**Kick-off: a push-and-go car that turns into a dinosaur**

Our customer is a toy brand that sells through supermarket chains. It wants a push-and-go racing car that springs up into a tyrannosaur on wheels when it runs into something. The child then presses it back into a car. The chains reopen the price every year, and each season they ask for new body colours, which must come out of the same tools without painting. This is a cheap toy, so cost comes before refinement.

What we need:

- 200,000 a year, for children from four, without batteries. EN 71-1 and ASTM F963 apply.
- As car or as dinosaur, it fits within 155 mm long, 85 mm wide and 115 mm high, and weighs at most 150 g.
- The face rises by at least 50 mm in the change, so that it is seen across a room.
- Released at 1 m/s on a hard floor, it runs on for at least 1.5 m.
- A square hit on a wall at 0.5 m/s or more sets it off. Pushing it along and carrying it don't.
- A child folds it with one hand, with no more than 20 N.
- It withstands 15 N from a child's hand at the end of any moving part, in any direction, and 15 N on the roof while it is pushed along.
- It lasts 5,000 changes.
- It is used indoors on hard floors, with dust and hair about.

It mates with nothing else. We have our own moulding hall, toolroom, printing and bench assembly. Regular suppliers do pressings, die castings, turned and headed parts, springs, rubber, fasteners and packaging.

Please come back with a layout, the load cases and a verdict on each point above.

---

**1. What the brief asks of the mechanism**

Three energies matter: the run, the change and the folding hand. The run comes from the push and the change from the folding hand, so no battery is needed. The hardest load is 15 N on the tip of the raised tail, 76 mm from the main hinge, which gives 1,140 N mm. The drive's worst case is a hand on a tyre, at 15 × 17 = 255 N mm. With the hand on the roof, if the rear tyres carry all 16 N and grip at 0.8, the axle sees 16 × 0.8 × 17 = 218 N mm before they skid.

**2. One hinge breaks the car's back**

One option is a level floor with a sliding front axle, plus separate hinges for torso and bonnet. That means three motions to link and latch, and a long slide open to hair. I choose one cross hinge between the axles. The front half tips about the front axle and the rear half about the rear axle, 40° each, and the wheels roll together. One spring and one latch raise the whole body.

The hinge lies 37 mm from each axle and 8.5 mm above them. The wheelbase goes from 74 mm to 2 × (37 cos 40° − 8.5 sin 40°) = 45.8 mm. The snout reaches 110 mm ahead of the rear axle and rises about 68 mm. At 25° per half it would rise only 46 mm, which misses the target. At 50° the wheelbase would be 34.5 mm, and the 34 mm tyres would all but touch.

**3. A spring that lifts the toy but yields to a child**

The main spring is 0.8 mm wire on a 4.6 mm mean coil of about 12.5 turns, at roughly 22 N mm per radian. It is wound 40° when open and 120° when folded, so it gives 15 and 46 N mm. With all 110 g taken at the hinge, the weight asks for 12 and 20 N mm, so the spring wins at both ends. Held down at the hinge, the folded car needs 46 / 18.5 = 2.5 N, before friction and the latch. With the coil's curvature, the wire then sees 1.15 × 32 × 46 / (π × 0.8³) = 1,050 MPa.

The 3 mm hinge pin is also the spring's arbor, and two saddle ribs line the coil up for it.

**4. The snout is the trigger**

A weight that slips the latch on a jolt would also fire when the toy is put down hard. A separate bumper would have to stand ahead of the face. The snout already leads the front shells by about 4 mm, so it does the job.

- The head nods on a neck pin against a 0.5 mm wire spring of about 10 N mm.
- A tongue behind the jaw pushes a sliding trigger. A 4° nod moves its tip 26 × 0.07 = 1.8 mm, enough to take up its gap and draw the barb out of its 1.3 mm bite.
- The tongue pushes within 4 mm of the hinge pin's height, so the push adds little to the barb's load. That load is 46 / 15.6 = 3 N.
- The trigger is acetal, which slides well on ABS. Its spring pushes with 0.7 to 1.6 N.
- Once the barb is free, the tongue rides up the latch cover's slope and starts the opening before the barb can catch again.

**5. Jaw, arms and tail move without links**

Jaw and arms hang on their stops by their own weight. As the car is folded, the trigger's ribbed ramp shuts the jaw, and sloping ledges inside the shells swing the arms forward. The tail has its own 0.4 mm wire spring. The child presses it onto the deck, where a catch holds it, and the front frame knocks that catch aside at the end of the opening.

**6. A flywheel for the run**

A pull-back motor has to be wound backwards first, which isn't push-and-go. The bare toy holds only ½ × 0.11 × 1² = 0.055 J at 1 m/s.

Two stages of 39 to 9 teeth turn a flywheel 18.8 times as fast as the axle. Three steel discs, 19 mm across and 3.6 mm thick together, weigh 8 g and store about 0.22 J. One stage would leave 0.22 / 18.8 = 0.012 J, too little to matter. With 0.27 J in all, 1.5 m allows a mean drag of 0.18 N.

The shafts stand 12 mm apart in a triangle, in a closed case that keeps hair out. There is no slip clutch. With a hand on the roof the tyres skid first, but a hand on a tyre reaches 255 N mm. The axle gear's teeth then see about 48 MPa. Acetal yields at about 65 MPa, but fatigue and the mating pinion are still to be worked out.

**7. Stops that take a child's hand**

- Fold: the front frame's spine lands flat on the belly, 11.2 mm from the pin. The stop carries 1,140 / 11.2 = 102 N.
- Arms: a curved key runs in a slot of the chest and stops the arm both ways.
- Tail: a 10 mm heel laps a braced tower. At the tip, 15 N × 37 mm puts about 55 N on it.
- Neck: two lugs, tied by a web and braced inside the back, carry the head.
- Latch: 15 N lifting the folded car's snout puts 15 × 73 / 15.6 = 70 N on the barb. The stress in the hook and in the lips that hold the trigger down must be calculated before release.

**8. Making it at 200,000 a year**

- Bodywork, limbs, rims and gearbox case: injection-moulded ABS, mostly with 1.4 mm walls and 0.6 to 2° of draft. Each colour area is a piece of its own, so a new colour is a change of pellets. Side cores form the cross holes.
- Gears and trigger: injection-moulded acetal.
- Tyres: moulded rubber, stretched over a band on the rim.
- Flywheel: discs stamped from 1.2 mm strip. A 1.58 mm hole punches well in that, but not in one 3.6 mm disc.
- Axles, shafts and pins: steel wire, cut or headed, and knurled where they are tight.
- Springs: five, coiled from spring steel.
- Bought: fifteen 2.3 × 6 mm tapping screws, all of one size.
- Cables and hoses: none.

**9. Order of assembly**

1. Press discs and pinion on the flywheel shaft and the gear on the rear axle. Lay them in the case with the compound gear and stake it shut.
2. Seat the gearbox in the chassis. Pin the tail catch and fit the arms.
3. Put trigger spring, trigger and cover on the front frame.
4. Bring frame and chassis together, push in the main spring and drive the fold pin.
5. Build back, head link, head and crest, and set them on the chassis. Screw the roof to the rear body from inside, add the two, and screw back and rear body on from below.
6. Pin the tail with its spring.
7. Push the front axle through. Stake the liners in the shells and screw the shells on.
8. Pin the jaw, and press on the wheels with their tyres.

The main, head, tail and catch springs must be held until their pins are in. Screws give access to the latch. The staked gearbox is replaced whole.

**10. Check against the brief**

| Target | Verdict |
|---|---|
| 155 × 85 × 115 mm | Met: about 141 × 76 × 70 folded, 130 × 76 × 104 raised |
| 150 g | About 110 g by estimate; to be weighed |
| Face rises 50 mm | Met: about 68 mm |
| Runs 1.5 m | To be tested; drag must average under 0.18 N |
| Opens at 0.5 m/s, not in handling | To be tested |
| Folds under 20 N | To be tested; the spring's share is 2.5 N |
| 15 N on limbs and roof | To be tested; estimates reach 32 MPa in the horn, where ABS yields near 40, and 48 MPa in the axle gear; the latch isn't shown yet |
| 5,000 changes | To be tested |
| New colours, same tools | Met |
| No batteries | Met |
| Dust and hair | To be tested; the gears are cased, but the front axle's bearings are open |
| EN 71-1, ASTM F963 | To be tested |
| Low cost | Not costed; 66 pieces is many for a cheap toy, so it must be priced before tools are ordered |
| 200,000 a year | Not shown; mould cavities and assembly time are needed |

Weak spots that stay open:

- The snout's lead is 4 mm at 25 mm off centre, and freeing the barb uses 1.5 mm of it. A hit more than about 6° off square lands on a shell too soon and may leave the car shut. The buyer must say how square a hit has to be.
- The raised dinosaur's shell tips clear the floor by about 1 mm, so it drags on carpet. A tolerance sum over the fold stop must show that a gap remains on hard floors.
- Nothing moves the head or jaw while the dinosaur rolls.

design.py (build123d, millimetres) builds the pieces and their assembly, and ends with product, the parts list, where each made piece names the folder of its shop programs. Its other words: bodies: what moves as one, the first standing still; joins: how the copies of a body hold; joints: a tree, each at 0 in the pose drawn; stops: copies that meet at the end of a range; couples: gears, screws, belts and cables; followers: pushed along until they touch; rolls: how it runs on the floor; springs: their two ends; order: each copy with the way it comes from, and how far; show: about six seconds of the product at work; set: formed after fitting; along: threaded on before the wire is fixed; yearly: how many are made in a year; spec: the ratings, loads, sizes and flows of such a product. Part 1 of 3:

FILE: design.py
"""Push-and-go racing car that springs up into a tyrannosaur when it runs into something.

The car breaks its back at one cross hinge. Front pieces are drawn about the front axle and rear pieces about the rear axle, level as in the car:
x to the tail, y across, z up. The head is drawn about the foot of the skull, and jaw and arms about their pivots, as they stand in the dinosaur.
A hollow moulding is its skin (the outer body) less its room (all that lies inside it and under its rim).
"""

import math
from functools import cache

from build123d import *


# ---------------------------------------------------------------- mouldings
WALL = 1.4
DRAFT, RIB_DRAFT = 1, 0.6
FAR = 130  # beyond every piece
PIN_D, PIN_TIGHT, PIN_FREE = 2, 1.97, 2.2  # wire of axles and hinge pins, and its holes; the knurls that bite in the tight ones stand 0.05 proud, and are rolled but not drawn
SHAFT_D, SHAFT_TIGHT, SHAFT_FREE = 1.5, 1.48, 1.65  # wire of gear shafts and jaw pin, and its holes
FOLD_D, FOLD_TIGHT, FOLD_FREE = 3, 2.97, 3.15  # the fold pin, which is the main spring's arbor too, and its holes
LEAD_IN = 0.3  # at the mouths of pin holes
SCREW_D, SCREW_L, SCREW_HEAD_D, SCREW_HEAD_H = 2.3, 6, 4.4, 1.9  # pan-head tapping screw
PILOT_D, SCREW_FREE, SCREW_WELL, BOSS_D, TOWER_D, SEAT = 1.8, 2.5, 4.9, 4.6, 7.4, 1.3
PEG_D, PEG_FREE = 2, 2.15  # moulded pegs and studs, and their holes
STAKE_D, STAKE_H = 3.5, 1  # the head that a hot punch forms on a stud
STUD_L = STAKE_H * (STAKE_D / PEG_D) ** 2

# ---------------------------------------------------------------- the skeleton
WHEEL_D, WHEEL_Y = 34, 36.9  # y: the rim's outer face
PITCH = 40  # each half tips by this much
FOLD_X, FOLD_Z = 37, 8.5  # the fold pin: from either axle, and above them
FOLD = 2 * PITCH
WHEELBASE = 2 * (FOLD_X * math.cos(math.radians(PITCH)) - FOLD_Z * math.sin(math.radians(PITCH)))
SKULL_FOOT, SHOULDER, TAIL_PIVOT, CATCH_PIVOT = (-66.2, 23.1), (-60.3, 11.4), (19.9, 35), (-24.2, 20)  # from the rear axle
JAW_PIVOT = (-13.2, 1.1)  # from the foot of the skull
NECK_PIVOT = (-4.6, 14.15)  # likewise; close under the crest, so that a knock on the snout nods it in spite of the wall's friction
ARM_Y, TAP = 14.2, 4  # tap: the nod that frees the hook
NOD, JAW_SWING, ARM_SWING, TAIL_SWING, CATCH_SWING, TRIGGER_TRAVEL = 6, 26, 83, 61.7, 8, 2.5

# ---------------------------------------------------------------- front shell and liner (right side)
# Corners of a row: foot and top of the inner wall, the two edges of the ridge, the outer facet, the shoulder, the two edges of the side crease, the outer foot.
SHELL = [
    [(-12.5, 16.7, -9), (-13.5, 16.8, -8.2), (-32.6, 24.3, 5.2), (-32.6, 25.8, 5.2), (-28, 32.5, 1.8), (-20.5, 36.8, -3.4), (-17.7, 37.4, -5.4), (-16.5, 37.6, -6.2), (-12.5, 37.8, -9)],
    [(-11, 16.7, -9), (-11.9, 17, 6), (-27.5, 24.6, 14.5), (-27.5, 26.1, 14.5), (-24.5, 32.7, 11), (-20.5, 36.4, 6.5), (-16.4, 37.2, 2.4), (-15, 37.5, 1), (-11, 37.8, -9)],
    [(-7, 16.7, -9), (-7.5, 17.1, 11.5), (-19, 24.9, 22.5), (-18.8, 26.5, 22.5), (-16.5, 32.7, 19.5), (-14.5, 36.4, 16.5), (-10.1, 37.2, 9.7), (-9, 37.4, 8), (-7, 37.8, -9)],
    [(-3, 16.7, -9), (-2.8, 17.2, 17.3), (-9, 25, 27.7), (-8.6, 26.8, 27.7), (-6, 32, 24.8), (-2, 36.2, 22), (0, 36.9, 20), (0.4, 37.2, 18.4), (0.4, 37.8, -9)],
    [(1, 16.7, -9), (-0.5, 17.3, 20), (-1.8, 25, 30.3), (-1.2, 26.8, 30.6), (2.7, 30.6, 29.6), (6.5, 34, 28.1), (6.4, 36.4, 20.8), (6.4, 37.2, 19.4), (6.4, 37.8, -9)],
    [(4, 16.7, -9), (4, 17.4, 24), (4, 24, 29.8), (5.5, 26.3, 29.8), (10, 30.3, 29), (12, 33.4, 27.6), (13, 36.1, 18.2), (13, 37.2, 16.8), (13, 37.8, -9)],
    [(18, 16.7, -9), (18, 17.4, 28.1), (18, 23, 27.1), (19, 28.7, 25.7), (20, 31, 25.4), (20.3, 33.8, 24.9), (21, 36, 14.8), (21, 37.3, 13.2), (21, 37.8, -9)],
    [(29.5, 16.8, -9), (29.6, 17.6, 25), (29.6, 23.5, 23.9), (29.6, 29.2, 22.7), (29.6, 32, 22.1), (29.6, 34.5, 20.6), (29.3, 35.8, 11.8), (29, 37.4, 9.8), (29, 37.8, -9)],
    [(39.3, 22.7, -9), (39, 23.5, 21.3), (38.7, 26.5, 21), (38.5, 29.5, 21.2), (38.4, 32, 21), (38.3, 34, 19.8), (37.3, 35.4, 8.6), (37, 36.9, 6.4), (37, 37.3, -9)],
    [(40.3, 22.7, -9), (39.9, 23.5, 21.5), (39.6, 26.5, 21.8), (39.4, 29.5, 22.2), (39.3, 32, 21.9), (39.2, 34, 20.7), (38.3, 35.4, 8.5), (38, 36.8, 6.3), (38, 37.2, -9)],
    [(58, 22.6, -9), (58, 23.3, 23.4), (58, 26.3, 24), (58, 29.3, 25), (58, 30.8, 24.2), (58, 32.4, 22.9), (58, 34.6, 6), (58, 35, 4), (58, 35.3, -9)],
]
SHELL_BLENDS = [7, 7, 5, 0.6, 1, 1, 1, 0.3, 0.3], [0.5, 0.4, 0.4, 4, 0.4, 0.3, 0.3]
SHELL_RIM = [(-38.7, 10.9), (-17.4, -4.5), (17.7, -4.4), (25, -5.5), (33.6, 4.3), (34.3, 7.4), (50.8, 9.1), (58.4, 29.4)]
SHELL_SEAM = [(-24, -1), (-10.7, -3.2), (-1.5, 1.4), (1.5, 1.4), (20, 5.5), (28.8, 14.8), (32, 19), (39, 19.3), (56, 21.5)]  # the inner wall's lower edge
ARCH_R = 17.8
LAMP = [(-7.2, 29.4), (-1.5, 29.4), (3.5, 34.3), (-0.9, 35.3)]
STRIP = [(4.6, 24.5), (13, 24.5), (19, 28.9), (36, 29.7), (36.4, 31.5), (34.1, 33.1), (21.7, 33.1), (19.9, 31.6), (10.3, 29.6)]
TERRACES = [  # two steps that sweep down the nose from the lamp, and the depth of each
    ([(-4.5, 30.4), (-11.3, 29.4), (-21, 28.3), (-25.4, 28.4), (-27.4, 30.4), (-26.3, 32.9), (-21.6, 35.7), (-8, 35.9), (-0.9, 35.3)], 0.35),
    ([(-4.6, 31.3), (-10, 32.3), (-18.4, 33.1), (-22.6, 33.5), (-23.6, 34.2), (-21.4, 35.55), (-8, 35.75), (-1.1, 35.1)], 0.7),
]
NOSE_LAND = [(-15, 18.8), (-12.6, 17.3), (-1.5, 17.55), (-1.5, 20), (-15, 20)]  # raised, along the nose's inner edge
NOSE_LAND_TOP = [(-15, 8.4), (-11.6, 12.6), (-5, 18.9)]  # side view; the land runs level into the wall
SHOULDER_FIN, SHOULDER_FIN_TOP = [(9, 30.2), (19.8, 32), (21.2, 34.6), (19.6, 34.9), (12, 33.4)], Plane((20.5, 32.3, 26.4), z_dir=(0.2, 0.3, 1))  # beside the strip
WING_BEAD = [(39.7, 29.6), (56, 29.4), (56, 31.4), (39.7, 32.8)]
LOUVRE_WELL = [(0.6, 15), (0.6, 19.5), (3.9, 25), (13.2, 25), (21.5, 15)]
LOUVRE_FLOOR = [(0, 18.8), (22, 26.5)]
LOUVRES = [((8, 19, 23), (3.8, 23.8, 27.2)), ((13.4, 19, 24.6), (9.1, 23.8, 27.2))]  # the ends of each blade's top edge
HONEYCOMB = [(9.2, -3.1, 3.1), (15.4, -2.3, 3.1), (20.4, 0.8, 3.1), (7.9, 1.2, 3.6)]  # middle and half length of each cell, on the plate
HONEYCOMB_PLATE = [(14.2, 24.6), (20, 17.8), (29.4, 17.9), (37.4, 23.2), (37, 29), (19.2, 28.2)]
HONEYCOMB_TOP = Plane((13.3, 24.7, 28.2), x_dir=(1, 0, -0.26), z_dir=(0.26, 0.22, 1))
LEDGE, LEDGE_Y = [(-3.6, 9.4), (4.6, 8), (4.35, 6.5), (-3.85, 7.9)], 12.3  # lifts the arm as the car is folded; it reaches under the whole hand, and is flat enough for the claw to slide off
SHELL_SCREWS = [(24.3, 23.6, 16, 23.8), (-22, 27.8, 7.5, 15.3)]  # x, y, the joint face and the pilot's floor
LINER_WEB = [(-2, 27), (2, 26.5), (14, 26.5), (19, 29.5), (35, 30), (35, 31.8), (-1.5, 32.4), (-3.5, 30)]
LINER_SKIRT = [(4, 30), (4.1, 20), (14, 23.4), (14.1, 30)]  # the outer wall of the louvre well
LINER_STUD, LINER_SINK, LINER_WEB_SINK, LINER_DEPTH = (4.2, 28.6, 25.2), 0.2, 2.1, 4.1

# ---------------------------------------------------------------- front frame, trigger and cover
FLOOR_Z, SPINE_Y, SPINE_END = -5.8, 8, [(29.85, -5.8), (29.28, -2.5), (28, -2.5)]  # the end lands flat on the chassis
RAIL_Y, BEARING_Y, HUB_Y = (16.8, 18.4), 19.5, 23.6
EAR_X, EAR_Y, EAR_R = 32.3, (16.3, 20), 4  # the bosses of the fold pin, which set the hinge's side play
EAR_FLANGE, EAR_FLANGE_T = [(25, 18), (38, 18), (38, 19.8), (28, 26.5), (25, 26.5)], 2  # braces each against the screw tower
RAIL_TOP = [(-17.3, -2.3), (-10.7, -3.3), (-1.5, 1), (1.5, 1), (20, 5.4), (28.8, 14.6)]
RAIL_BOTTOM = [(-30.5, 4.7), (-16, FLOOR_Z), (4, FLOOR_Z), (8, -1.5), (28, -0.5), (39.5, 5), (41, FOLD_Z)]
TOE = [(-28.3, 25.5), (-16, 20), (-13, 17), (-11, 17), (-11, 24), (-17.8, 24), (-17.8, 29), (-21.5, 33.4), (-25, 32)]  # closes the shell's nose
TOE_RIB = [(-22, 25.6), (-18, 21.9), (-2, 21.9), (-2, 23.7), (-17.3, 23.7), (-20.8, 27)]
CROSS_BEAM = [(-1.1, 4.4), (9.6, 4.4), (9.6, 7.6), (5, 11.5), (4.4, 17.6), (-1.1, 17.6)]
YOKE_X, YOKE_KEEL, YOKE_Y, PAD_Z = (22, 25.4), [(5.7, -8.8), (9.3, FLOOR_Z)], 15.4, -1.5  # ties the spine to the rails under the hook
YOKE_TOP = [(3.85, FLOOR_Z + WALL - 0.1), (3.95, -1.4), (8.6, -1.4), (12.9, 1), (14.2, 4.4), (17.6, 4.4)]  # y and z; the folded chest lands on its shoulders
LIP_X, LIP_Y, LIP_TOP = (17, 21.6), (2.4, 5.6), -1.3  # hold the trigger down beside its hook
LINER_POST = [(22.4, 0), (26.4, 0), (26.1, 19.25), (22.7, 20.15)]  # props the liner's free end
GUIDE_Y, GUIDE_Z, GUIDE_X = 3.8, -2.5, (-1.3, 24)
NOSE, NOSE_Y, NOSE_Z, NOSE_SLOTS, NOSE_PITCH = (-10.85, -3.8), 10, (-2.8, -0.5), 4, 4.7  # its ribs are the ramp that shuts the jaw
HOOK_X, HOOK_Y, HOOK_TOP, BARB, BARB_Z = (22.2, 25.1), 2, 3.7, 1.5, 0.7
TRIGGER_SOLE = FLOOR_Z + WALL + 0.05
ANVIL, ANVIL_Y = [(3.6, -3.2), (3.7, 6.7), (5, 8.8), (6.18, 8.8), (6.3, -3.2)], 2.9  # the head's tongue pushes its upright face, nearly level with the fold pin, so that the push doesn't load the barb
COVER_SCREW, COVER_BOSS_Z, COVER_END = (12.6, 6.3), 2.2, 16.5
COVER = [
    [(2.2, 2.5, 0.45), (2.2, 4.7, 0.45), (2.1, 4.9, -4)],
    [(5.9, 2.5, 6.9), (5.9, 4.6, 6.9), (5.9, 4.9, -4)],
    [(8, 2.5, 4.9), (8, 4.5, 4.7), (8, 4.9, -4)],
    [(10.8, 2.5, 6.8), (10.8, 4.5, 6.2), (10.8, 4.9, -4)],
    [(14.4, 2.5, 2.8), (14.4, 4.6, 2.5), (14.6, 4.9, -4)],
]  # once the barb is clear the tongue rides up its front slope, and throws the fold open before the barb can catch again
COIL_WIRE, COIL_D, COIL_TURNS, COIL_FREE, COIL_FITTED = 0.3, 3.4, 8, 9, 6.8  # trigger spring
COIL_X, COIL_Z, COIL_ROOF = 4.9, TRIGGER_SOLE + COIL_D / 2, TRIGGER_SOLE + COIL_D + 0.2  # it lies in a window of the trigger
ABUTMENT = (COIL_X + COIL_FITTED, COIL_X + COIL_FITTED + 1.5)  # its rear seat, on the frame

# ---------------------------------------------------------------- chassis with chest, back, rear body and roof (right half of each row, from the middle out)
SEAM_Z, BELLY_Z, TORSO_Y = 14, -1, 16.3
CHASSIS = [
    [(-58.5, 5, 4.6), (-60, 8.3, 5.6), (-66, 7, 10.2), (-73.3, 5.2, 16)],
    [(-56.3, 6, 0), (-57, 10.3, 2.5), (-60.5, 11.5, 8.5), (-62.8, 11.7, 16)],
    [(-54, 7, BELLY_Z), (-54.5, 11, 2), (-55, 11.6, 8.5), (-55.2, 11.8, 16)],
    [(-50, 8.5, BELLY_Z), (-50, 12.3, 1.5), (-52, 15.3, 10), (-53.6, TORSO_Y, 16)],
    [(-42, 9, BELLY_Z), (-42, 14, 0.8), (-42, 16.1, 5), (-42, TORSO_Y, 16)],
    [(-22, 9, BELLY_Z), (-22, 14, 0.8), (-22, 16.1, 5), (-22, TORSO_Y, 16)],
    [(-13, 9, -13.6), (-13, 14, -11.7), (-13, 15.9, -6), (-13, TORSO_Y, 16)],  # the gearbox tub
    [(7, 9, -13.6), (7, 14, -11.7), (7, 15.9, -6), (7, TORSO_Y, 16)],
    [(23.4, 9, 0), (23.4, 14, 1.5), (23.5, 16.1, 5.5), (23.7, TORSO_Y, 16)],
]
BREASTPLATE, BREASTPLATE_Z = [(-58.2, 6.3), (-56.7, 7.3), (-55, 7.3)], 0.7  # a raised band under the chest, and its level underside
BACK_SCREW, BODY_SCREWS = (-50.5, 12), [(-19.5, 11.8), (16.8, 11.8)]  # those of the rear body
LATCH_WINDOW, FOOT_WINDOW, LEG_SLOT = (-52, -41.3), (-26.98, -22.3), (-46.5, -27)
SADDLE_X, SADDLE_Y, SADDLE_DROP = 3.3, (1.7, 2.9), 1.6  # two ribs that line the main spring up with the fold pin
CATCH_RIB_Y, CATCH_BOSS_Y, TOWER_Y, TOWER_TOP, TOWER_EYE_R = (6.2, 7.8), 4.6, (2.3, 3.9), 31.4, 2.8
TOWER_BRACE = [(0, -9), (12, -9), (12, SEAM_Z), (8.8, SEAM_Z), (4, 23), (0, 23)]  # y and z; ties the tail's tower to the screw towers
BACK = [
    [(-70.5, 3, 18.6), (-70.5, 4.4, 18), (-70.6, 5.1, 17), (-70.6, 5.6, 15.5), (-70.7, 5.9, 12)],
    [(-63.5, 5.8, 19.8), (-63.5, 8.8, 19.2), (-63, 10.4, 17.6), (-62.7, 11.3, 15.5), (-62.6, 11.7, 12)],
    [(-59, 5.5, 27.5), (-57.5, 10, 23), (-56, 11.2, 18.5), (-55.4, 11.6, 15.5), (-55.2, 11.8, 12)],
    [(-53, 6.5, 35.3), (-51.5, 11.3, 28.5), (-51.5, 13.8, 25), (-53, 15.9, 16.5), (-53.4, 16.2, 12)],
    [(-49.5, 9, 35.6), (-48, 12.5, 29), (-47, 15.5, 26), (-47, 16.1, 17), (-47, TORSO_Y, 12)],
    [(-39.2, 11.2, 35.6), (-38, 13.8, 29), (-37.5, 15.7, 26), (-35.9, 16.1, 17), (-35, TORSO_Y, 12)],
]
BACK_PANEL, BACK_PANEL_T = [(-54.5, 13), (-52.2, 24), (-41, 24.8), (-40.7, 13)], 0.35  # raised, on each flank
NECK_RIB = [(-60.4, 10.8), (-60.4, 8.8), (-51.5, 8.8), (-51.5, 10.5), (-55.3, 10.9), (-58.1, 11.3)]
NECK_RIB_TOP = [(-60.4, 17.8), (-58.6, 20.3), (-57.2, 23.6), (-53.4, 29.1)]  # side view; the rib runs level into the wall
BACK_WEB = (-55, -48.5, 11, 16)  # joins each screw boss to the corner of the wall
BACK_VENTS = [(-49.4, -45.6, 11, 27.8), (-44, -40.6, 12.2, 27.2)]  # from, to, inner side, floor
NECK_LUG_Y, NECK_LUG_R, NECK_LUG_FOOT, NECK_WEB_TOP = (2.45, 5.5), 2.6, (-70.75, 13), 29
NECK_BRACE, NECK_BRACE_Y = [(-72, 36), (-71.8, 15.5), (-59, 15.5), (-50, 31), (-49.9, 36)], (2.5, 4.3)  # carries each lug on inside the back
NECK_LUG_FRONT, NECK_LUG_BACK = [(-6.7, -0.4), (-7.2, 5)], [(-1.5, 10.8), (6.39, 2.8), (6.42, 0.3), (12, -0.9)]  # from the foot of the skull; the front ends the nod, and the heel stops the raised head
DECK_Z = 35.6
# Corners of a row: the deck, the cabin's edge and foot, the ridge of the side pod, the inner and outer edges of the fender, and one under the rim.
BODY = [
    [(-41, 7, DECK_Z), (-41, 12, 35.4), (-41, 16.3, 25), (-41, 19, 12), (-41, 32.4, 7.6), (-41, 34.3, 6.6), (-41, 34.7, -8)],
    [(-32, 7, DECK_Z), (-32, 12, 35.1), (-32, 18.6, 21), (-32, 28.5, 11.5), (-31.5, 33, 8), (-31.2, 35.3, 7), (-31, 35.7, -8)],
    [(-24, 7, DECK_Z), (-24, 12, 34.7), (-24, 20.6, 20.6), (-23.6, 29.3, 16.3), (-23.5, 31.8, 8), (-23.2, 36.6, 7.2), (-23.2, 37.3, -8)],
    [(-17.5, 7, DECK_Z), (-17.5, 12.3, 34.3), (-17.3, 21.6, 22), (-17.2, 29.4, 21), (-18, 32, 18.2), (-17.8, 36.4, 17.2), (-17.8, 37.6, -8)],
    [(-13, 7, DECK_Z), (-13, 12.6, 34), (-13.5, 21.5, 27.8), (-14.5, 28, 27.6), (-15.4, 32, 23.6), (-15, 36.3, 21.4), (-15, 37.7, -8)],
    [(-2, 7, 34.6), (-2, 13.4, 33.8), (-4, 22.5, 31.4), (-4.3, 26.6, 32.8), (-9, 32.2, 26.8), (-7, 36.8, 22.8), (-7, 37.8, -8)],
    [(10, 7, 32.6), (10, 16, 32.6), (9.6, 24.6, 36.6), (10.1, 27.4, 38.2), (8.2, 32, 28.8), (5.5, 37.2, 24.6), (5.5, 38, -8)],
    [(19.5, 7, 30.8), (19.5, 17, 30.6), (19.5, 24.6, 33), (19.5, 27.5, 34), (19.6, 33.3, 22.6), (19.2, 37, 19.1), (19.6, 38.5, -8)],
    [(28, 7, 28.4), (28, 18, 28.2), (28, 24.6, 29.7), (28, 27.3, 30.2), (28, 31, 21), (28, 33, 17), (28, 35, -8)],
]
BODY_BLENDS = [1, 0.8, 1.5, 0.8, 1.2, 0.5, 0.6], [1, 0.6, 1.5, 0.5, 0.5, 0.5]
BODY_RIM = [(-39.6, 39), (-35.2, SEAM_Z), (-32.4, SEAM_Z), (-32, 7), (-26.5, -2), (-20, -3.5), (17, -1.9), (20.2, -1.5), (22.6, 1.6), (22.9, 21.6), (28.4, 27.5)]
BODY_WALL, REAR_WALL_X, TUBE_POST_Y = 1.2, 21.3, 19.5
FIN = [[(-21, 5.4, 32), (-21, 5.6, 35.3), (-21, 8, 35.1), (-21, 10.5, 32)], [(-10.6, 5.4, 32), (-10.6, 5.6, 40.4), (-10.6, 6.8, 40.4), (-10.6, 10.5, 32)], [(3, 5.4, 32), (3, 5.6, 33.4), (3, 8, 33.2), (3, 10.5, 32)]]
ROOF = [
    [(-51.6, 2, 38.5), (-51.8, 4.5, 38.1), (-52.7, 6.8, 34)],
    [(-47, 3, 40), (-47, 5.8, 39.3), (-47, 10, 34)],
    [(-32, 3, 40.8), (-32, 6, 40), (-32, 11.5, 34)],
    [(-20.6, 3, 39.5), (-20.6, 5.8, 39), (-20, 10.6, 34)],
]
ROOF_PEG, ROOF_SCREW, ROOF_SEAT = -45, -31, 34

# ---------------------------------------------------------------- head, crest, head link and jaw (right half of each row, from the middle out)
# Corners of a row: the crown, the top edge, the top and the floor of the scoop or socket, the cheek band, the lip, the gum, and one under the rim.
HEAD = [
    [(-42.3, 0.6, 18.3), (-42.3, 1.2, 18.2), (-42.3, 1.4, 17.2), (-42.3, 1.5, 12), (-42.3, 1.5, 10.5), (-42.3, 1.5, 9.5), (-42.3, 1.5, 9), (-42.3, 1.5, -8)],
    [(-41.2, 2, 18.9), (-41.2, 5.4, 18.5), (-41.3, 6.3, 17.4), (-41.4, 6.6, 12), (-41.4, 6.8, 10.5), (-41.4, 6.8, 9.3), (-41, 6.5, 8.9), (-41, 6.5, -8)],
    [(-37.5, 2.5, 20.4), (-37.5, 5.8, 19.7), (-37.5, 7.4, 18), (-37, 8.2, 10.6), (-36.8, 8.7, 9), (-36.6, 8.7, 7.3), (-36.6, 8.2, 6.9), (-36.6, 8.2, -8)],
    [(-29, 3, 22.4), (-29, 6.4, 21.8), (-29, 8.4, 19.6), (-30, 9.4, 8.6), (-30, 10.7, 6.8), (-30, 10.6, 4.5), (-30, 10.1, 4.1), (-30, 10.1, -8)],
    [(-22.5, 3, 22.5), (-22.5, 6.9, 21.8), (-22.5, 9.1, 19.4), (-23.5, 10.2, 10.6), (-23, 11.8, 8.4), (-23, 11.6, 4.7), (-23, 11.1, 4.3), (-23, 11.1, -8)],
    [(-17.8, 3, 22.4), (-17.8, 7.5, 21.6), (-17.8, 9.9, 19.3), (-16, 11, 13.6), (-15.2, 12.7, 11.2), (-16, 12.4, 5.6), (-16, 12.3, 5), (-16, 12.3, -8)],
    [(-14.8, 3, 22.3), (-14.8, 8.2, 21.6), (-14.7, 12.2, 17.6), (-12.3, 13.1, 12.8), (-10.6, 13.6, 9.8), (-11, 13.4, 6), (-11, 13.4, 5), (-11, 13.2, -8)],
    [(-13.5, 3, 22.3), (-13.5, 8.5, 21.5), (-13.2, 11.8, 18.3), (-10.8, 12.6, 12.8), (-9.3, 13.7, 9.5), (-9.3, 13.8, 8.2), (-9.3, 13.7, 5), (-9.3, 13.4, -8)],
    [(-1, 3, 21.7), (-1, 9, 21), (-2.5, 13.6, 18), (-3, 14, 10.8), (-1.8, 15.8, 8.7), (1.5, 14.4, 3.8), (1.5, 14.1, 2.5), (1.5, 13.7, -8)],
    [(4.6, 3, 20), (4.6, 9, 19), (3, 14, 16.5), (2.8, 15.2, 14), (4.8, 14.6, 9), (5, 14.2, 3.5), (5, 14.1, 2.5), (5, 13.7, -8)],
    [(9.5, 3, 16.8), (9.5, 8, 16), (9.1, 12.2, 13.8), (9, 13.5, 11), (9, 13.7, 8), (8.6, 13.5, 3.5), (8.6, 13.4, 2.5), (8.6, 13.1, -8)],
    [(13.8, 3, 12), (13.8, 7, 11.2), (13.8, 9.5, 9.8), (13.9, 10.2, 8.5), (13.9, 10.5, 7), (14, 10.6, 3.5), (14, 10.6, 2.5), (14.2, 10.6, -8)],
]
HEAD_BLENDS = [0.8, 2, 4, 3, 0.6, 0.3, 0.4, 0.4, 1, 1.5], [1.5, 0.7, 0.7, 0.8, 0.4, 0.15, 0.15]
HEAD_ROOM = [
    [(-40.1, 3.6, 17.2), (-40.1, 4.3, 16), (-40.4, 4.6, -9)],
    [(-37, 5, 18.6), (-37, 6.1, 17.2), (-36.6, 7.3, -9)],
    [(-29.5, 5.6, 20.5), (-29.5, 7.1, 18.9), (-29.5, 9.7, -9)],
    [(-23, 6, 20.6), (-23, 7.9, 18.8), (-23, 11.2, -9)],
    [(-16, 6.8, 20.4), (-16, 8.9, 18.6), (-16, 12.6, -9)],
    [(-9, 8.5, 20), (-9, 11, 17.5), (-9, 12.7, -9)],
    [(3, 8.5, 18.2), (3, 12.2, 15.6), (3, 12.8, -9)],
    [(8.2, 7.6, 15.2), (8.2, 11.6, 12.9), (8.2, 12.1, -9)],
    [(12.4, 6.6, 10.8), (12.4, 9, 9), (12.7, 9.4, -9)],
]
BROW = [
    [(-19.5, 6, 19), (-19.5, 6.3, 21.4), (-19.4, 7.5, 21), (-19, 9.1, 19.3), (-17, 9.9, 17.6), (-16.5, 9.5, 17), (-16.5, 6, 16.5)],
    [(-15.5, 6, 19), (-15.5, 6.3, 22.7), (-15.5, 9.4, 22.5), (-15, 11.8, 20.6), (-14, 12.9, 18.2), (-13.2, 11.2, 17.2), (-13.2, 6, 16.5)],
    [(-9.3, 6, 19), (-9.3, 6.3, 26.6), (-9.3, 12.8, 26.3), (-8.8, 14.6, 25), (-8.2, 15.6, 23.1), (-7.7, 11.6, 19.2), (-7.7, 6, 16.5)],
    [(3, 6, 17), (3, 6.3, 22.4), (3, 14, 22.1), (2.8, 15.4, 21.2), (2.4, 16, 19.2), (1, 13.2, 16.2), (1, 6, 15)],
    [(7.6, 6, 14), (7.6, 6.3, 15.5), (7.4, 11.8, 14), (7, 13, 12.5), (6.4, 13.9, 9.5), (5.8, 13.2, 9), (5.8, 6, 8.5)],
]
EYE, EYE_TOP = [(-13, 16.7), (-10.8, 13.7), (-7, 14.3), (-4.7, 18.1)], Plane((-13, 15, 12.8), z_dir=(-0.19, 0, 1))
CHEEKBONE, CHEEKBONE_PEAK = [(-9, 13.6, 8.5), (-2.8, 13.6, 11.4), (5.5, 13.6, 9), (1.8, 13.6, 2.6)], (-1, 16.5, 9.2)
SNOUT_RIDGE, TOOTH_GAP = (-41.9, -25), [(1.7, 8.6), (2.7, 6)]  # down the middle of the snout, and between the front teeth
GILLS, GILL_FLOOR = [((-3.5, 13.4), (-1.5, 11.3)), ((-2, 15), (0, 12.9))], 13.3
NOSTRIL, NOSTRIL_TOP = [(-37.4, 17.3), (-35, 15.6), (-33.4, 18)], Plane((-37.4, 17, 7.9), z_dir=(-0.22, 0, 1))
HEAD_RIM = [(-40, 6.6), (-39.2, 7.8), (-38.5, 6.9), (-37.9, 4.5), (-35.2, 3.4), (-34, 5.4), (-33.2, 5.1), (-32.2, 2.6), (-28.8, 2), (-27.7, 3.9), (-27, 3.9), (-26.2, 2.5), (-22.6, 2.8), (-21.6, 4.6), (-16.4, 5.9), (-11.8, 6.5), (-9.6, 5.6), (-8.5, 3.5), (-8.3, -0.6), (-0.4, -3.2), (3.5, -2.8), (7.8, -0.3), (11.5, 1.8), (13, 2.4)]
CROWN = [(-40.6, 4.5), (-28, 5.5), (-17, 6.5), (-10, 11), (3, 11), (8, 9), (FAR, 9)]  # the plan of what the mould's cavity forms between its side cores
CREST_PLAN = [(-26.2, 3.9), (-16.5, 5.1), (-9.7, 10.4), (1.7, 10.2), (5.2, 6)]
CREST = [
    [(-31, 3, 20.3), (-31, 12, 28), (-31, 12.5, 0)],
    [(-16.5, 3.9, 20.6), (-16.5, 12, 29), (-16.5, 12.5, 0)],
    [(-9.7, 4.5, 20.6), (-9.7, 12, 27.8), (-9.7, 12.5, 0)],
    [(1.7, 4.5, 20.2), (1.7, 12, 23.2), (1.7, 12.5, 0)],
    [(7, 3.5, 19.6), (7, 12, 20), (7, 12.5, 0)],
]
CREST_DEPTH, CREST_SEAT, SPIKE_Y = 1.8, 18.5, 3.6
SPIKES = [(-26, 19.9), (-23.4, 22.6), (-20.6, 20.8), (-17.9, 23.3), (-15.4, 21.2), (-12.5, 24.2), (-7, 21), (-7, 19.9)]
HORN = [[(-10, 0.8, 22.2), (-10, 2, 21.6), (-10, 2.2, 11)], [(2, 0.8, 22.6), (2, 1.9, 21.8), (2, 2.1, 11)], [(13, 0.7, 21.1), (13, 1.7, 20.4), (13, 1.9, 11)], [(24, 0.5, 19.2), (24, 1.2, 18.8), (24.4, 1.4, 11)]]
HORN_KEEL = [(5.3, CREST_SEAT), (7, 13.2), (12.5, 13.3), (16.8, 16), (25, 17.3)]
HORN_GUSSET, HORN_GUSSET_Y = [(0, CREST_SEAT), (7, 16.5), (7, CREST_SEAT + 1), (0, CREST_SEAT + 1)], 1.6  # carries the keel on under the crest's plate
HORN_SLOT_X, GUSSET_POCKET_X, GUSSET_POCKET_Y = 4, HORN_GUSSET[0][0] - 0.2, HORN_GUSSET_Y + 0.25  # in the head
LINK_X, LINK_Y, LINK_TOP, LINK_PEG = (-20, 7.9), 8.95, 12.3, 2.5
LINK_SCREWS = [(-21.5, 19), (-12.5, 21.5)]  # x, and the pilot's floor in the crest
LINK_RIM = [(-20, -0.75), (-12.4, -1.2), (-10.8, 0.6), (-9.5, 3.8), (-3, 3.8), (1, 0.6), (7.9, 0.6)]  # its front end stops the shut jaw
LINK_WINDOW, CHEEK_Y, CHEEK_R = (-7.8, -0.9), (5.5, 8.3), 2.7  # the neck's lugs rise through the deck, between two cheeks
NOD_RIB, NOD_RIB_Y = [(-17, 12), (-17, -1), (-11, -1), (-8.25, 0), (-8.12, 12)], (3, 4.7)  # lands on the neck's lug
TONGUE, TONGUE_Y = [(-17.95, 12), (-17.69, -12), (-15.2, -11.2), (-14.95, 12)], 4.8  # the open jaw hangs against its front; in the car its tip pushes the trigger when the snout is knocked
JAW = [
    [(-22, 2.6, -11.2), (-22.1, 3.8, -10.9), (-22.2, 4.3, -10), (-22.4, 4.5, -3)],
    [(-17.6, 3.4, -15), (-19, 5.6, -13.4), (-20.9, 7.2, -10.3), (-21.1, 7.4, -3)],
    [(-14, 3.6, -15.6), (-14, 6, -14), (-14.5, 7.5, -9.8), (-14.5, 7.7, -3)],
    [(-8.5, 4, -11.5), (-8.5, 6.8, -10.6), (-9, 7.8, -8.6), (-9, 8, -3)],
    [(-4.8, 4, -9.3), (-4.8, 6.8, -8.9), (-4.7, 7.8, -7.6), (-4.5, 8, -3)],
]
JAW_SIDE = [
    [(-10, 7, 6), (-10, 7.2, -10.6), (-10, 7.6, -10.6), (-10, 7.8, -9), (-10, 8, 6)],
    [(-4.4, 7, 6), (-4.4, 7.2, -9.2), (-3.6, 10, -9.1), (-4, 11.6, -5.5), (-4, 11.9, 6)],
    [(2.3, 8.9, 6), (2.3, 9.1, -5.5), (2.3, 10.5, -5.5), (1.6, 11.7, -2.6), (1.6, 11.9, 6)],
    [(5.5, 8.9, 6), (5.3, 9.1, 0.5), (5.3, 10.5, 0.5), (5.4, 11.3, 1.6), (5.5, 11.5, 6)],
]
JAW_RIM = [(-23, -7.7), (-17.6, -8.2), (-17.1, -7.2), (-15.4, -7), (-14.9, -7.7), (-14.2, -7.6), (-13.7, -6), (-11, -5.6), (-10.3, -7.2), (-8.4, -6.8), (-7.6, -5.2), (-4.3, -4.4), (-3.8, 1.4), (2, 4.2), (4.2, 3.7), (5.7, 1)]

# ---------------------------------------------------------------- arm (left: x to the tail, y up, z outward), tail (x along it, z to its back) and catch
ARM = [((-2.5, 3.6), (2, -3), 1.7), ((-6, 1.6), (0, -4.8), 1.9), ((-7.6, -2.2), (-1.6, -8.2), 1.7), ((-11.4, -2.2), (-5.5, -8.4), 2.3), ((-14.2, -5.8), (-9.6, -10), 1.5), ((-17.8, -5.8), (-11.8, -12), 1.8), ((-20.4, -9), (-15.4, -11.6), 1.7), ((-19.9, -12.8), (-16, -13), 1.4), ((-18.2, -14.8), (-16.4, -14.4), 0.9)]  # front edge, back edge, half thickness
SHOULDER_D, SHOULDER_T, SHOULDER_BORE, FINGERS, ELBOW = 9.6, 4, 1.1, [(-14.6, -12.7, 1.3), (-12.5, -11.5, 1.2)], (-2.6, -7.2, 1.5)
KEY_R, KEY_ANGLE, KEY_END = (1.9, 4.3), 85, 4.3  # a curved key behind the shoulder runs in a slot of the chest
JOURNAL_D, JOURNAL_FREE, JOURNAL_Y = 4.05, 4.2, 6.2  # the arm's hub runs in the chest, and grips the whole length of its pin
SHOULDER_PAD = [(-64.7, 15), (-64.6, 9.6), (-61, 9), (-58.5, 9.6), (-58.4, 15)]  # the slot's front end
TAIL = [
    [(-10, 4.6, 4.9), (-10, 5.4, 4.1), (-10, 5.8, -18)],  # the heel laps the tower, as the raised tail's stop
    [(5, 4.2, 4.9), (5, 5.3, 3.7), (5, 5.7, -18)],
    [(12.6, 2.8, 2.9), (12.6, 4.6, 0.4), (12.6, 5, -18)],
    [(14, 2.6, 1.2), (14, 4.5, -1.3), (14, 4.9, -18)],
    [(17.8, 2.6, -0.3), (17.8, 4.3, -2.6), (17.8, 4.7, -18)],
    [(18.8, 2.6, -0.75), (18.8, 4.7, -3), (18.8, 5.1, -18)],
    [(30.4, 2.4, -6.4), (28.6, 4.2, -9), (27.8, 4.6, -18)],
    [(32.2, 1.5, -13), (32.1, 2.4, -13.6), (32.1, 2.6, -18)],
    [(34.3, 1.2, -13.1), (34.3, 1.8, -13.6), (34.4, 2, -18)],
]  # the back of the tip is stepped, so that the tail's lift draws the catch in
TAIL_TIP_ROOM = [[(27.2, 1.9, -6.3), (27, 3, -8.7), (27, 3.3, -18)], [(29.6, 1, -9), (29.7, 1.7, -11), (30, 2, -18)]]
TAIL_RIM = [(-10.1, 1.2), (-3.7, -2.4), (-1.5, -4.2), (3.7, -7.2), (10, -7), (16.6, -8), (28, -12.9), (32, -15.5), (34.6, -13.9)]  # its last stretch leads the tip past the catch
TAIL_BOSS_D, TAIL_BOSS_Y = 4.8, 7  # grip the tail's pin
CATCH = [(-0.55, -24.4), (0, -25), (1.5, -25), (1.6, -4), (3, -1.5), (3, 2), (3.8, 21.65), (6.5, 20.65), (4.2, 23.5), (2.2, 22.4), (1.4, 16), (-2.6, 2), (-3, -1.5), (-0.9, -6), (0.2, -19), (0.2, -22.6)]  # under the roof
CATCH_T = 3.8

# ---------------------------------------------------------------- where the melt enters, on the parting
SHELL_GATE, LINER_GATE, FRAME_GATE, COVER_GATE = (20, 37.7, -4.75), (36.1, 30.7, 17.1), (24, 34.95, -0.7), (COVER_END, 0, GUIDE_Z)
BODY_GATE, ROOF_GATE, TAIL_GATE = (18.6, 38.1, -1.7), (-32.5, 9.8, DECK_Z), (-10, 0, 3.65)
BACK_GATE = (-43, TORSO_Y + BACK_PANEL_T - 0.1, SEAM_Z)
HEAD_GATE, CREST_GATE, JAW_GATE = (14, 0, 2.4), (-26.2, 0, CREST_SEAT), (5.35, 10.2, 1.5)

# ---------------------------------------------------------------- wheels
RIM_R, RIM_BAND_R, RIM_W, TYRE_W, TYRE_PROUD, TYRE_GRIP, SPOKE_PAIRS, TREAD_BLOCKS = 13.3, 14.5, 11, 11.5, 0.4, 0.2, 5, 40
WINDOWS = [[(3.7, -10), (8, -14.5), (12, -16), (12, 0), (12, 16), (8, 14.5), (3.7, 10)], [(4.5, 29), (10, 22.5), (11.8, 36), (10, 49.5), (4.5, 43)]]  # radius, angle
TYRE_HOLLOW = (0.7, 4.4)  # depth and width of a channel under the tread
HUB_END, SPOKE_TURN = HUB_Y + 0.3 - WHEEL_Y, 54

# ---------------------------------------------------------------- axles and pins
AXLE_L, KNURL_L = 66, 6
PINS = {"neck pin": (PIN_D, 16.5), "catch pin": (PIN_D, 15), "tail pin": (PIN_D, 2 * TAIL_BOSS_Y), "jaw pin": (SHAFT_D, 23.4), "gear shaft": (SHAFT_D, 16.6)}  # diameter, length
FOLD_PIN, SHOULDER_PIN = (FOLD_D, 40, 5, 1), (PIN_D, 9, 5.2, 0.75)  # diameter and length of shank and head
FOLD_HEAD_Y = 19.85

# ---------------------------------------------------------------- flywheel gearbox
MODULE, WHEEL_TEETH, PINION_TEETH, SHIFT, BACKLASH = 0.5, 39, 9, 0.35, 0.07
CENTRES = MODULE * (WHEEL_TEETH + PINION_TEETH) / 2
MIDDLE_ANGLE, FLYWHEEL_ANGLE = 135, 75  # the three shafts stand in an even triangle
CASE_R, CASE_WALL, CASE_Y, TUBE_D = 10.55, 1.3, 6.3, 5
TUBE_LAND, TUBE_MOUTH_D = 15, 2.35  # each tube bears the axle out to this y, and opens by its draft from there to the wheel
EAR_D, EAR_T, SHAFT_END = 4.2, 1.6, PINS["gear shaft"][1] / 2 + 0.2
EAR_PLACES = (0.35, 0.5, 0.5)  # along the case's sides; the rear ear stands low, clear of the tail's tower
DISC_D, DISC_T, DISCS = 19, 1.2, 3
FLYWHEEL_Y, PINION_Y, MIDDLE_Y, AXLE_GEAR_Y = -5.9, (-1.8, 0.3), (-1.6, 0.2, 6.1), (1.1, 5.9)
FLYWHEEL_SEAT_D, FLYWHEEL_TIGHT, FLYWHEEL_COLLAR_D = 1.6, 1.58, 2.4  # discs and pinion pass over the journals, each from its own end, and stop on the collar
GEAR_SEAT_D, GEAR_TIGHT, GEAR_COLLAR_D, GEAR_COLLAR_T = 2.3, 2.26, 3.2, 0.6  # the axle gear passes over the wheel's knurl likewise
GEAR_WEB, GEAR_HUB_D, GEAR_RIM_D = 1.7, 4.6, 15

# ---------------------------------------------------------------- torsion springs: wire, radius and pitch of the coil, legs, degrees that it unwinds when free
MAIN_WIRE, MAIN_R, MAIN_PITCH, MAIN_TURNS, MAIN_LEGS, MAIN_FREE = 0.8, 2.3, 0.86, 12, (10.5, 15.5), -40
MAIN_ANGLES = (236, 29.7)  # where the legs leave the coil
SMALL_WIRE, SMALL_R, SMALL_PITCH, SMALL_TURNS, SMALL_LEG, SMALL_FREE = 0.4, 1.6, 0.45, 8, 8, -60
HEAD_WIRE, HEAD_PITCH, HEAD_TURNS, HEAD_ANGLE, HEAD_LEGS, HEAD_FREE = 0.5, 0.55, 7, 275, (5.6, 12.4), -80


# ---------------------------------------------------------------- shapes that many pieces share
def polar(radius, angle, about=(0, 0)):
    return (about[0] + radius * math.cos(math.radians(angle)), about[1] + radius * math.sin(math.radians(angle)))


def on_torso(at):
    """A point of the raised head, from the rear axle."""
    return polar(math.hypot(*at), math.degrees(math.atan2(at[1], at[0])) + PITCH, SKULL_FOOT)


NECK = on_torso(NECK_PIVOT)
MIDDLE, FLYWHEEL = polar(CENTRES, MIDDLE_ANGLE), polar(CENTRES, FLYWHEEL_ANGLE)
SHAFTS = [(0, 0), FLYWHEEL, MIDDLE]
EAR_ANGLES = [FLYWHEEL_ANGLE - 90 + 120 * k for k in range(3)]
CASE_EARS = [polar(CASE_R + CASE_WALL + EAR_D / 2, angle, (p[0] + (q[0] - p[0]) * share, p[1] + (q[1] - p[1]) * share)) for angle, share, p, q in zip(EAR_ANGLES, EAR_PLACES, SHAFTS, SHAFTS[1:] + SHAFTS[:1])]


def box(x0, x1, y0, y1):
    return [(x0, y0), (x1, y0), (x1, y1), (x0, y1)]


def doubled(half):
    """A whole outline or row from its half on the +y side, which runs from the middle outward."""
    return [(p[0], -p[1], *p[2:]) for p in half[::-1]] + list(half)


def mirrored(half):
    """A whole end view (y, z) from its half on the +y side."""
    return [(-y, z) for y, z in half[::-1]] + list(half)


def grown(outline, by):
    """The outline with every side moved outward."""
    points = [Vector(*p[:2]) for p in outline]
    sense = math.copysign(1, sum(a.cross(b).Z for a, b in zip(points, points[1:] + points[:1])))
    ways = [(b - a).cross(Vector(0, 0, sense)).normalized() for a, b in zip(points, points[1:] + points[:1])]
    return [tuple(p + (m + n) * (by / (1 + m.dot(n))))[:2] for p, m, n in zip(points, ways[-1:] + ways, ways)]


def pad(outline, z0, z1, draft=DRAFT, r=0):
    """A prism along z that has the outline at z0 and narrows toward z1; r rounds its corners."""
    with BuildPart() as part:
        for z, by in ((z0, 0), (z1, -abs(z1 - z0) * math.tan(math.radians(draft)))):
            with BuildSketch(Plane.XY.offset(z)) as section:
                add(Face(Wire.make_polygon(grown(outline, by))))
                if r:
                    fillet(section.vertices(), r)
        loft(ruled=True)
    return part.part.solid()


def plate(profile, y0, y1, root=None, r=0):
    """A side profile (x, z) drawn across from y0 to y1. With root, both flanks lean in from that height."""
    with BuildPart() as part:
        with BuildSketch(Plane.XZ.offset(-y0)) as side:
            add(Face(Wire.make_polygon(profile)))
            if r:
                fillet(side.vertices(), r)
        extrude(amount=y1 - y0, dir=(0, 1, 0))
        if root is not None:
            tip = max((z for _, z in profile), key=lambda z: abs(z - root))
            lean = math.copysign(math.tan(math.radians(RIB_DRAFT)), tip - root)
            split(bisect_by=Plane((0, y0, root), z_dir=(0, 1, -lean)))
            split(bisect_by=Plane((0, y1, root), z_dir=(0, -1, -lean)))
    return part.part.solid()


def peg(at, d, z0, z1, draft=DRAFT):
    """A round boss or hole along z, d across at z0, that narrows toward z1."""
    place, height = Plane((*at, z0), z_dir=(0, 0, z1 - z0)), abs(z1 - z0)
    return Solid.make_cone(d / 2, d / 2 - height * math.tan(math.radians(draft)), height, place) if draft else Solid.make_cylinder(d / 2, height, place)


def rod(at, d, y0, y1):
    """A round bar or hole across, through the point (x, z)."""
    return Solid.make_cylinder(d / 2, abs(y1 - y0), Plane((at[0], y0, at[1]), x_dir=(0, 0, -1), z_dir=(0, y1 - y0, 0)))


def pin_hole(at, d, mouth, side):
    """One half of a hole across, with a lead-in where it leaves its wall at y = mouth."""
    with BuildPart() as part:
        with BuildSketch():
            Polygon((0, 0), (d / 2, 0), (d / 2, mouth - LEAD_IN), (d / 2 + LEAD_IN + 0.1, mouth + 0.1), (d / 2 + LEAD_IN + 0.1, FAR / 2), (0, FAR / 2), align=None)
        revolve(axis=Axis.Y)
    return Pos(at[0], 0, at[1]) * Rot(0, 90, 0) * Rot(90 - 90 * side, 0, 0) * part.part.solid()


def lug(at, radius, foot):
    """A side profile that rises from the points of foot to a many-sided eye about at."""
    return [*foot, *(polar(radius, angle, at) for angle in range(10, 171, 32))]


def under(z):
    return pad(box(-FAR, FAR, -FAR, FAR), z, -FAR, 0)


def over(z):
    return pad(box(-FAR, FAR, -FAR, FAR), z, FAR, 0)


def below(line, y0=-FAR, y1=FAR):
    """All that lies under a line in the side view."""
    return plate([(-FAR, -FAR), (-FAR, line[0][1]), *line, (FAR, line[-1][1]), (FAR, -FAR)], y0, y1)


def pair(*shapes):
    return [side for shape in shapes for side in (shape, shape.mirror(Plane.XZ))]


def stretches(lines, blends):
    """The straight runs and the blends along a set of polylines, each as the shares that its poles take of the corners."""
    count = len(lines[0])
    steps = [sum(math.dist(line[k], line[k + 1]) for line in lines) / len(lines) for k in range(count - 1)]
    blends, out = [0, *blends, 0], []
    for k, step in enumerate(steps):
        start, end = (min(b / step, 0.5) for b in blends[k : k + 2])
        if start + end > 0.9:
            start = end = 0.5
        if start:
            out.append([last, {k: 1}, {k: 1 - start, k + 1: start}])
        last = {k: end, k + 1: 1 - end}
        if start + end < 1:
            out.append([{k: 1 - start, k + 1: start}, last])
    return out


def flattened(row, axis=0):
    """An end row moved along that axis into one plane."""
    points = [Vector(p) for p in row]
    middle = sum(points, Vector()) / len(points)
    normal = sum(((a - middle).cross(b - middle) for a, b in zip(points, points[1:] + points[:1])), Vector())
    way = Vector(*(k == axis for k in range(3)))
    return [tuple(p - way * ((p - middle).dot(normal) / way.dot(normal))) for p in points]

def faceted(rows, along, across):
    """A body lofted through rows of corners, flat at both ends and between its first and last corners.
    along and across: how far the crease at each inner row and at each inner corner is blended; 0 leaves it sharp, and a large blend gives a flowing curve."""
    rows = [[Vector(p) for p in row] for row in (flattened(rows[0]), *rows[1:-1], flattened(rows[-1]))]
    plain = [[tuple(p) for p in row] for row in rows]
    lengthwise, crosswise = stretches(list(zip(*plain)), along), stretches(plain, across)
    nets = [[[[sum((rows[i][j] * (s * t) for i, s in a.items() for j, t in b.items()), Vector()) for b in cross] for a in run] for cross in crosswise] for run in lengthwise]
    edge = lambda poles: Edge.make_line(*poles) if len(poles) == 2 else Edge.make_bezier(*poles)
    shut = [Edge.make_line(rows[k][0], rows[k][-1]) for k in (0, -1)]
    ends = [Face(Wire([*(edge(net[k]) for net in nets[k]), shut[k]])) for k in (0, -1)]
    base = Face(Wire([*(edge([poles[k] for poles in strip[k]]) for strip in nets for k in (0, -1)), *shut]))
    return Solid(Shell([*(Face.make_bezier_surface(net) for strip in nets for net in strip), *ends, base])).fix()


def inset(rows, wall, shut=(False, False)):
    """The rows of the room inside a wall. An end that isn't shut stays open."""
    rows = [[Vector(p) for p in row] for row in rows]
    last, width = len(rows) - 1, len(rows[0])
    facets = {(i, j): (rows[i + 1][j + 1] - rows[i][j]).cross(rows[i][j + 1] - rows[i + 1][j]) for i in range(last) for j in range(width - 1)}
    sense = -math.copysign(1, sum(n.Z for n in facets.values()) * (rows[1][width // 2].Z - rows[1][0].Z))
    out = []
    for i, row in enumerate(rows):
        out.append([])
        for j, corner in enumerate(row):
            normals = [facets[a, b].normalized() * sense for a in (i - 1, i) for b in (j - 1, j) if (a, b) in facets]
            if i in (0, last) and shut[i > 0]:
                cap = (row[width // 2] - row[0]).cross(row[-1] - row[0]).normalized()
                normals.append(cap * math.copysign(1, cap.X * (-1 if i else 1)))
            move = Vector()
            for _ in range(8):
                move += sum((n * (wall - n.dot(move)) for n in normals), Vector()) / len(normals)
            out[-1].append((corner.X + move.X, corner.Y + move.Y, corner.Z + move.Z * (0 < j < width - 1)))
    return out


def without(rows, *corners):
    return [[p for j, p in enumerate(row) if j not in corners] for row in rows]


# ---------------------------------------------------------------- front shells and liners
@cache
def shell_form():
    return faceted(SHELL, *SHELL_BLENDS)


def arch(y, flare=0.2):
    """The room for a wheel, outward from y. flare opens its front foot."""
    return [rod((0, 0), 2 * ARCH_R, y, FAR), plate([(-ARCH_R - flare, -10), (ARCH_R + 0.2, -10), (ARCH_R - 0.04, 1), (0.04 - ARCH_R, 1)], y, FAR)]


def cell(x, y, half):
    return [(x + half * math.cos(math.radians(a)), y + 0.62 * half * math.sin(math.radians(a))) for a in range(0, 360, 60)]


def louvre(inner, outer):
    blade = [(x + dx, y) for (x, y, _), dx in ((inner, -1), (inner, 1), (outer, 1), (outer, -1))]
    top = Plane(inner, z_dir=(Vector(outer) - Vector(inner)).cross(Vector(-1, -1, 0)) * -1)
    return pad(blade, LOUVRE_FLOOR[0][1], 30, 1.5).split(top, Keep.BOTTOM if top.z_dir.Z > 0 else Keep.TOP)


@cache
def shell_skin():
    with BuildPart() as skin:
        add(shell_form())
        add([pad(outline, 32, -2, 0) - sunk(depth) for outline, depth in TERRACES], mode=Mode.SUBTRACT)
        add([pad(NOSE_LAND, 2, 22, 0) & below(NOSE_LAND_TOP) & sunk(-1.3), pad(SHOULDER_FIN, 18, 31, r=0.3).split(SHOULDER_FIN_TOP, Keep.BOTTOM), pad(WING_BEAD, 19, 27, r=0.4) & sunk(-0.6)])
        add(pad(HONEYCOMB_PLATE, 19, 32, r=0.5).split(HONEYCOMB_TOP, Keep.BOTTOM))
        add(pad(LOUVRE_WELL, 34, 10).cut(below(LOUVRE_FLOOR)), mode=Mode.SUBTRACT)
        add([louvre(*ends) for ends in LOUVRES])
        add([pad(grown(window, 0.25), 34, 10, RIB_DRAFT, 0.5) for window in (LAMP, STRIP)], mode=Mode.SUBTRACT)
        add([HONEYCOMB_TOP * pad(grown(cell(*spec), 0.15), 0.3, -0.45, 25) for spec in HONEYCOMB], mode=Mode.SUBTRACT)
        add(Plane.XZ.offset(-RAIL_Y[1] + 0.6) * pad(LEDGE, 0, RAIL_Y[1] - 0.6 - LEDGE_Y, 2, 0.5))
    return skin.part


@cache
def shell_room():
    along, across = SHELL_BLENDS
    with BuildPart() as room:
        add(faceted(inset(without(SHELL, 2), WALL), along, across[:1] + across[2:]))
        add(pad([*grown(LOUVRE_WELL, WALL)[:2], (2, 24.7), (15.2, 24.7), grown(LOUVRE_WELL, WALL)[-1]], 34, 10).cut(below([(x, z - 1.5) for x, z in LOUVRE_FLOOR])), mode=Mode.SUBTRACT)
        add([*(peg((x, y), BOSS_D + 0.5, z + 14, z) for x, y, z, _ in SHELL_SCREWS), peg(LINER_STUD[:2], PEG_D + 0.1, 30, LINER_STUD[2] - STUD_L, RIB_DRAFT)], mode=Mode.SUBTRACT)
        add([peg((x, y), PILOT_D + 0.07, z - 1, floor, RIB_DRAFT) for x, y, z, floor in SHELL_SCREWS])
        add([below(SHELL_RIM), below(SHELL_SEAM, -FAR, 25.5) & pad(box(SHELL_SEAM[0][0], FAR, -FAR, FAR), -FAR, FAR, 0)])
        add(arch(24, 2.2))
    return room.part


def ledge_core():
    """The steel that leaves the inner wall sideways, under the ledge."""
    return plate([(-4.6, -9), (5.4, -9), (5.4, 7.1), (-4.6, 8.8)], -FAR, RAIL_Y[1] - 0.6) - shell_blank()


def moulding(skin, room, holes=()):
    with BuildPart() as part:
        add(skin)
        add(room, mode=Mode.SUBTRACT)
        if holes:
            add(holes, mode=Mode.SUBTRACT)
    return part.part


def other_side(piece, plane=Plane.XZ):
    with BuildPart() as part:
        mirror(piece, about=plane)
    return part.part


def staked(blank, seats):
    """The piece with a head formed on each of its studs; seats: where each stud leaves the other piece, pointing down."""
    with BuildPart() as part:
        add(blank)
        add([peg((x, y), PEG_D + 0.1, z - STAKE_H, z - STUD_L - 0.1, 0) for x, y, z in seats], mode=Mode.SUBTRACT)
        add([peg((x, y), STAKE_D, z, z - STAKE_H, 0) for x, y, z in seats])
    return part.part


@cache
def shell_blank():
    return moulding(shell_skin(), shell_room())


@cache
def make_right_shell():
    return staked(shell_blank(), [LINER_STUD])


def make_left_shell():
    return other_side(make_right_shell())


def sunk(depth):
    return Pos(0, 0, -depth) * shell_form()


@cache
def liner_skin():
    with BuildPart() as skin:
        add(pad(LINER_WEB, 10, 34, r=0.5) & sunk(LINER_WEB_SINK))
        add(pad(LAMP, 16, 34, RIB_DRAFT, 0.5) & sunk(-0.3))
        add(pad(grown(STRIP, -0.05), 14, 34, RIB_DRAFT, 0.5) & sunk(LINER_SINK))
    return skin.part


@cache
def liner_room():
    with BuildPart() as room:
        add(sunk(LINER_DEPTH))
        add([plate(LINER_SKIRT, 24, 26.1, root=30), peg(LINER_STUD[:2], 5.6, 30, LINER_STUD[2])], mode=Mode.SUBTRACT)
        add(peg(LINER_STUD[:2], PEG_FREE, 20, 30, 0))
        add(under(14))
    return room.part


@cache
def make_right_liner():
    return moulding(liner_skin(), liner_room())


def make_left_liner():
    return other_side(make_right_liner())


# ---------------------------------------------------------------- front frame, trigger and latch cover
def frame_holes():
    return [[pin_hole((FOLD_X, FOLD_Z), FOLD_TIGHT, FOLD_HEAD_Y, side), rod((0, 0), PIN_FREE, side * (BEARING_Y - 0.2), side * FAR / 2)] for side in (1, -1)]


def crosswise(outline, x0, x1):
    """An end view (y, z) drawn along from x0 to x1."""
    return Plane.YZ * pad(outline, x0, x1, 0)


def yoke_keel():
    return pad(box(*YOKE_X, -YOKE_Y, YOKE_Y), FLOOR_Z, YOKE_KEEL[0][1] - 1) & crosswise(mirrored([*YOKE_KEEL, (YOKE_KEEL[1][0], 0)]), 0, FAR)
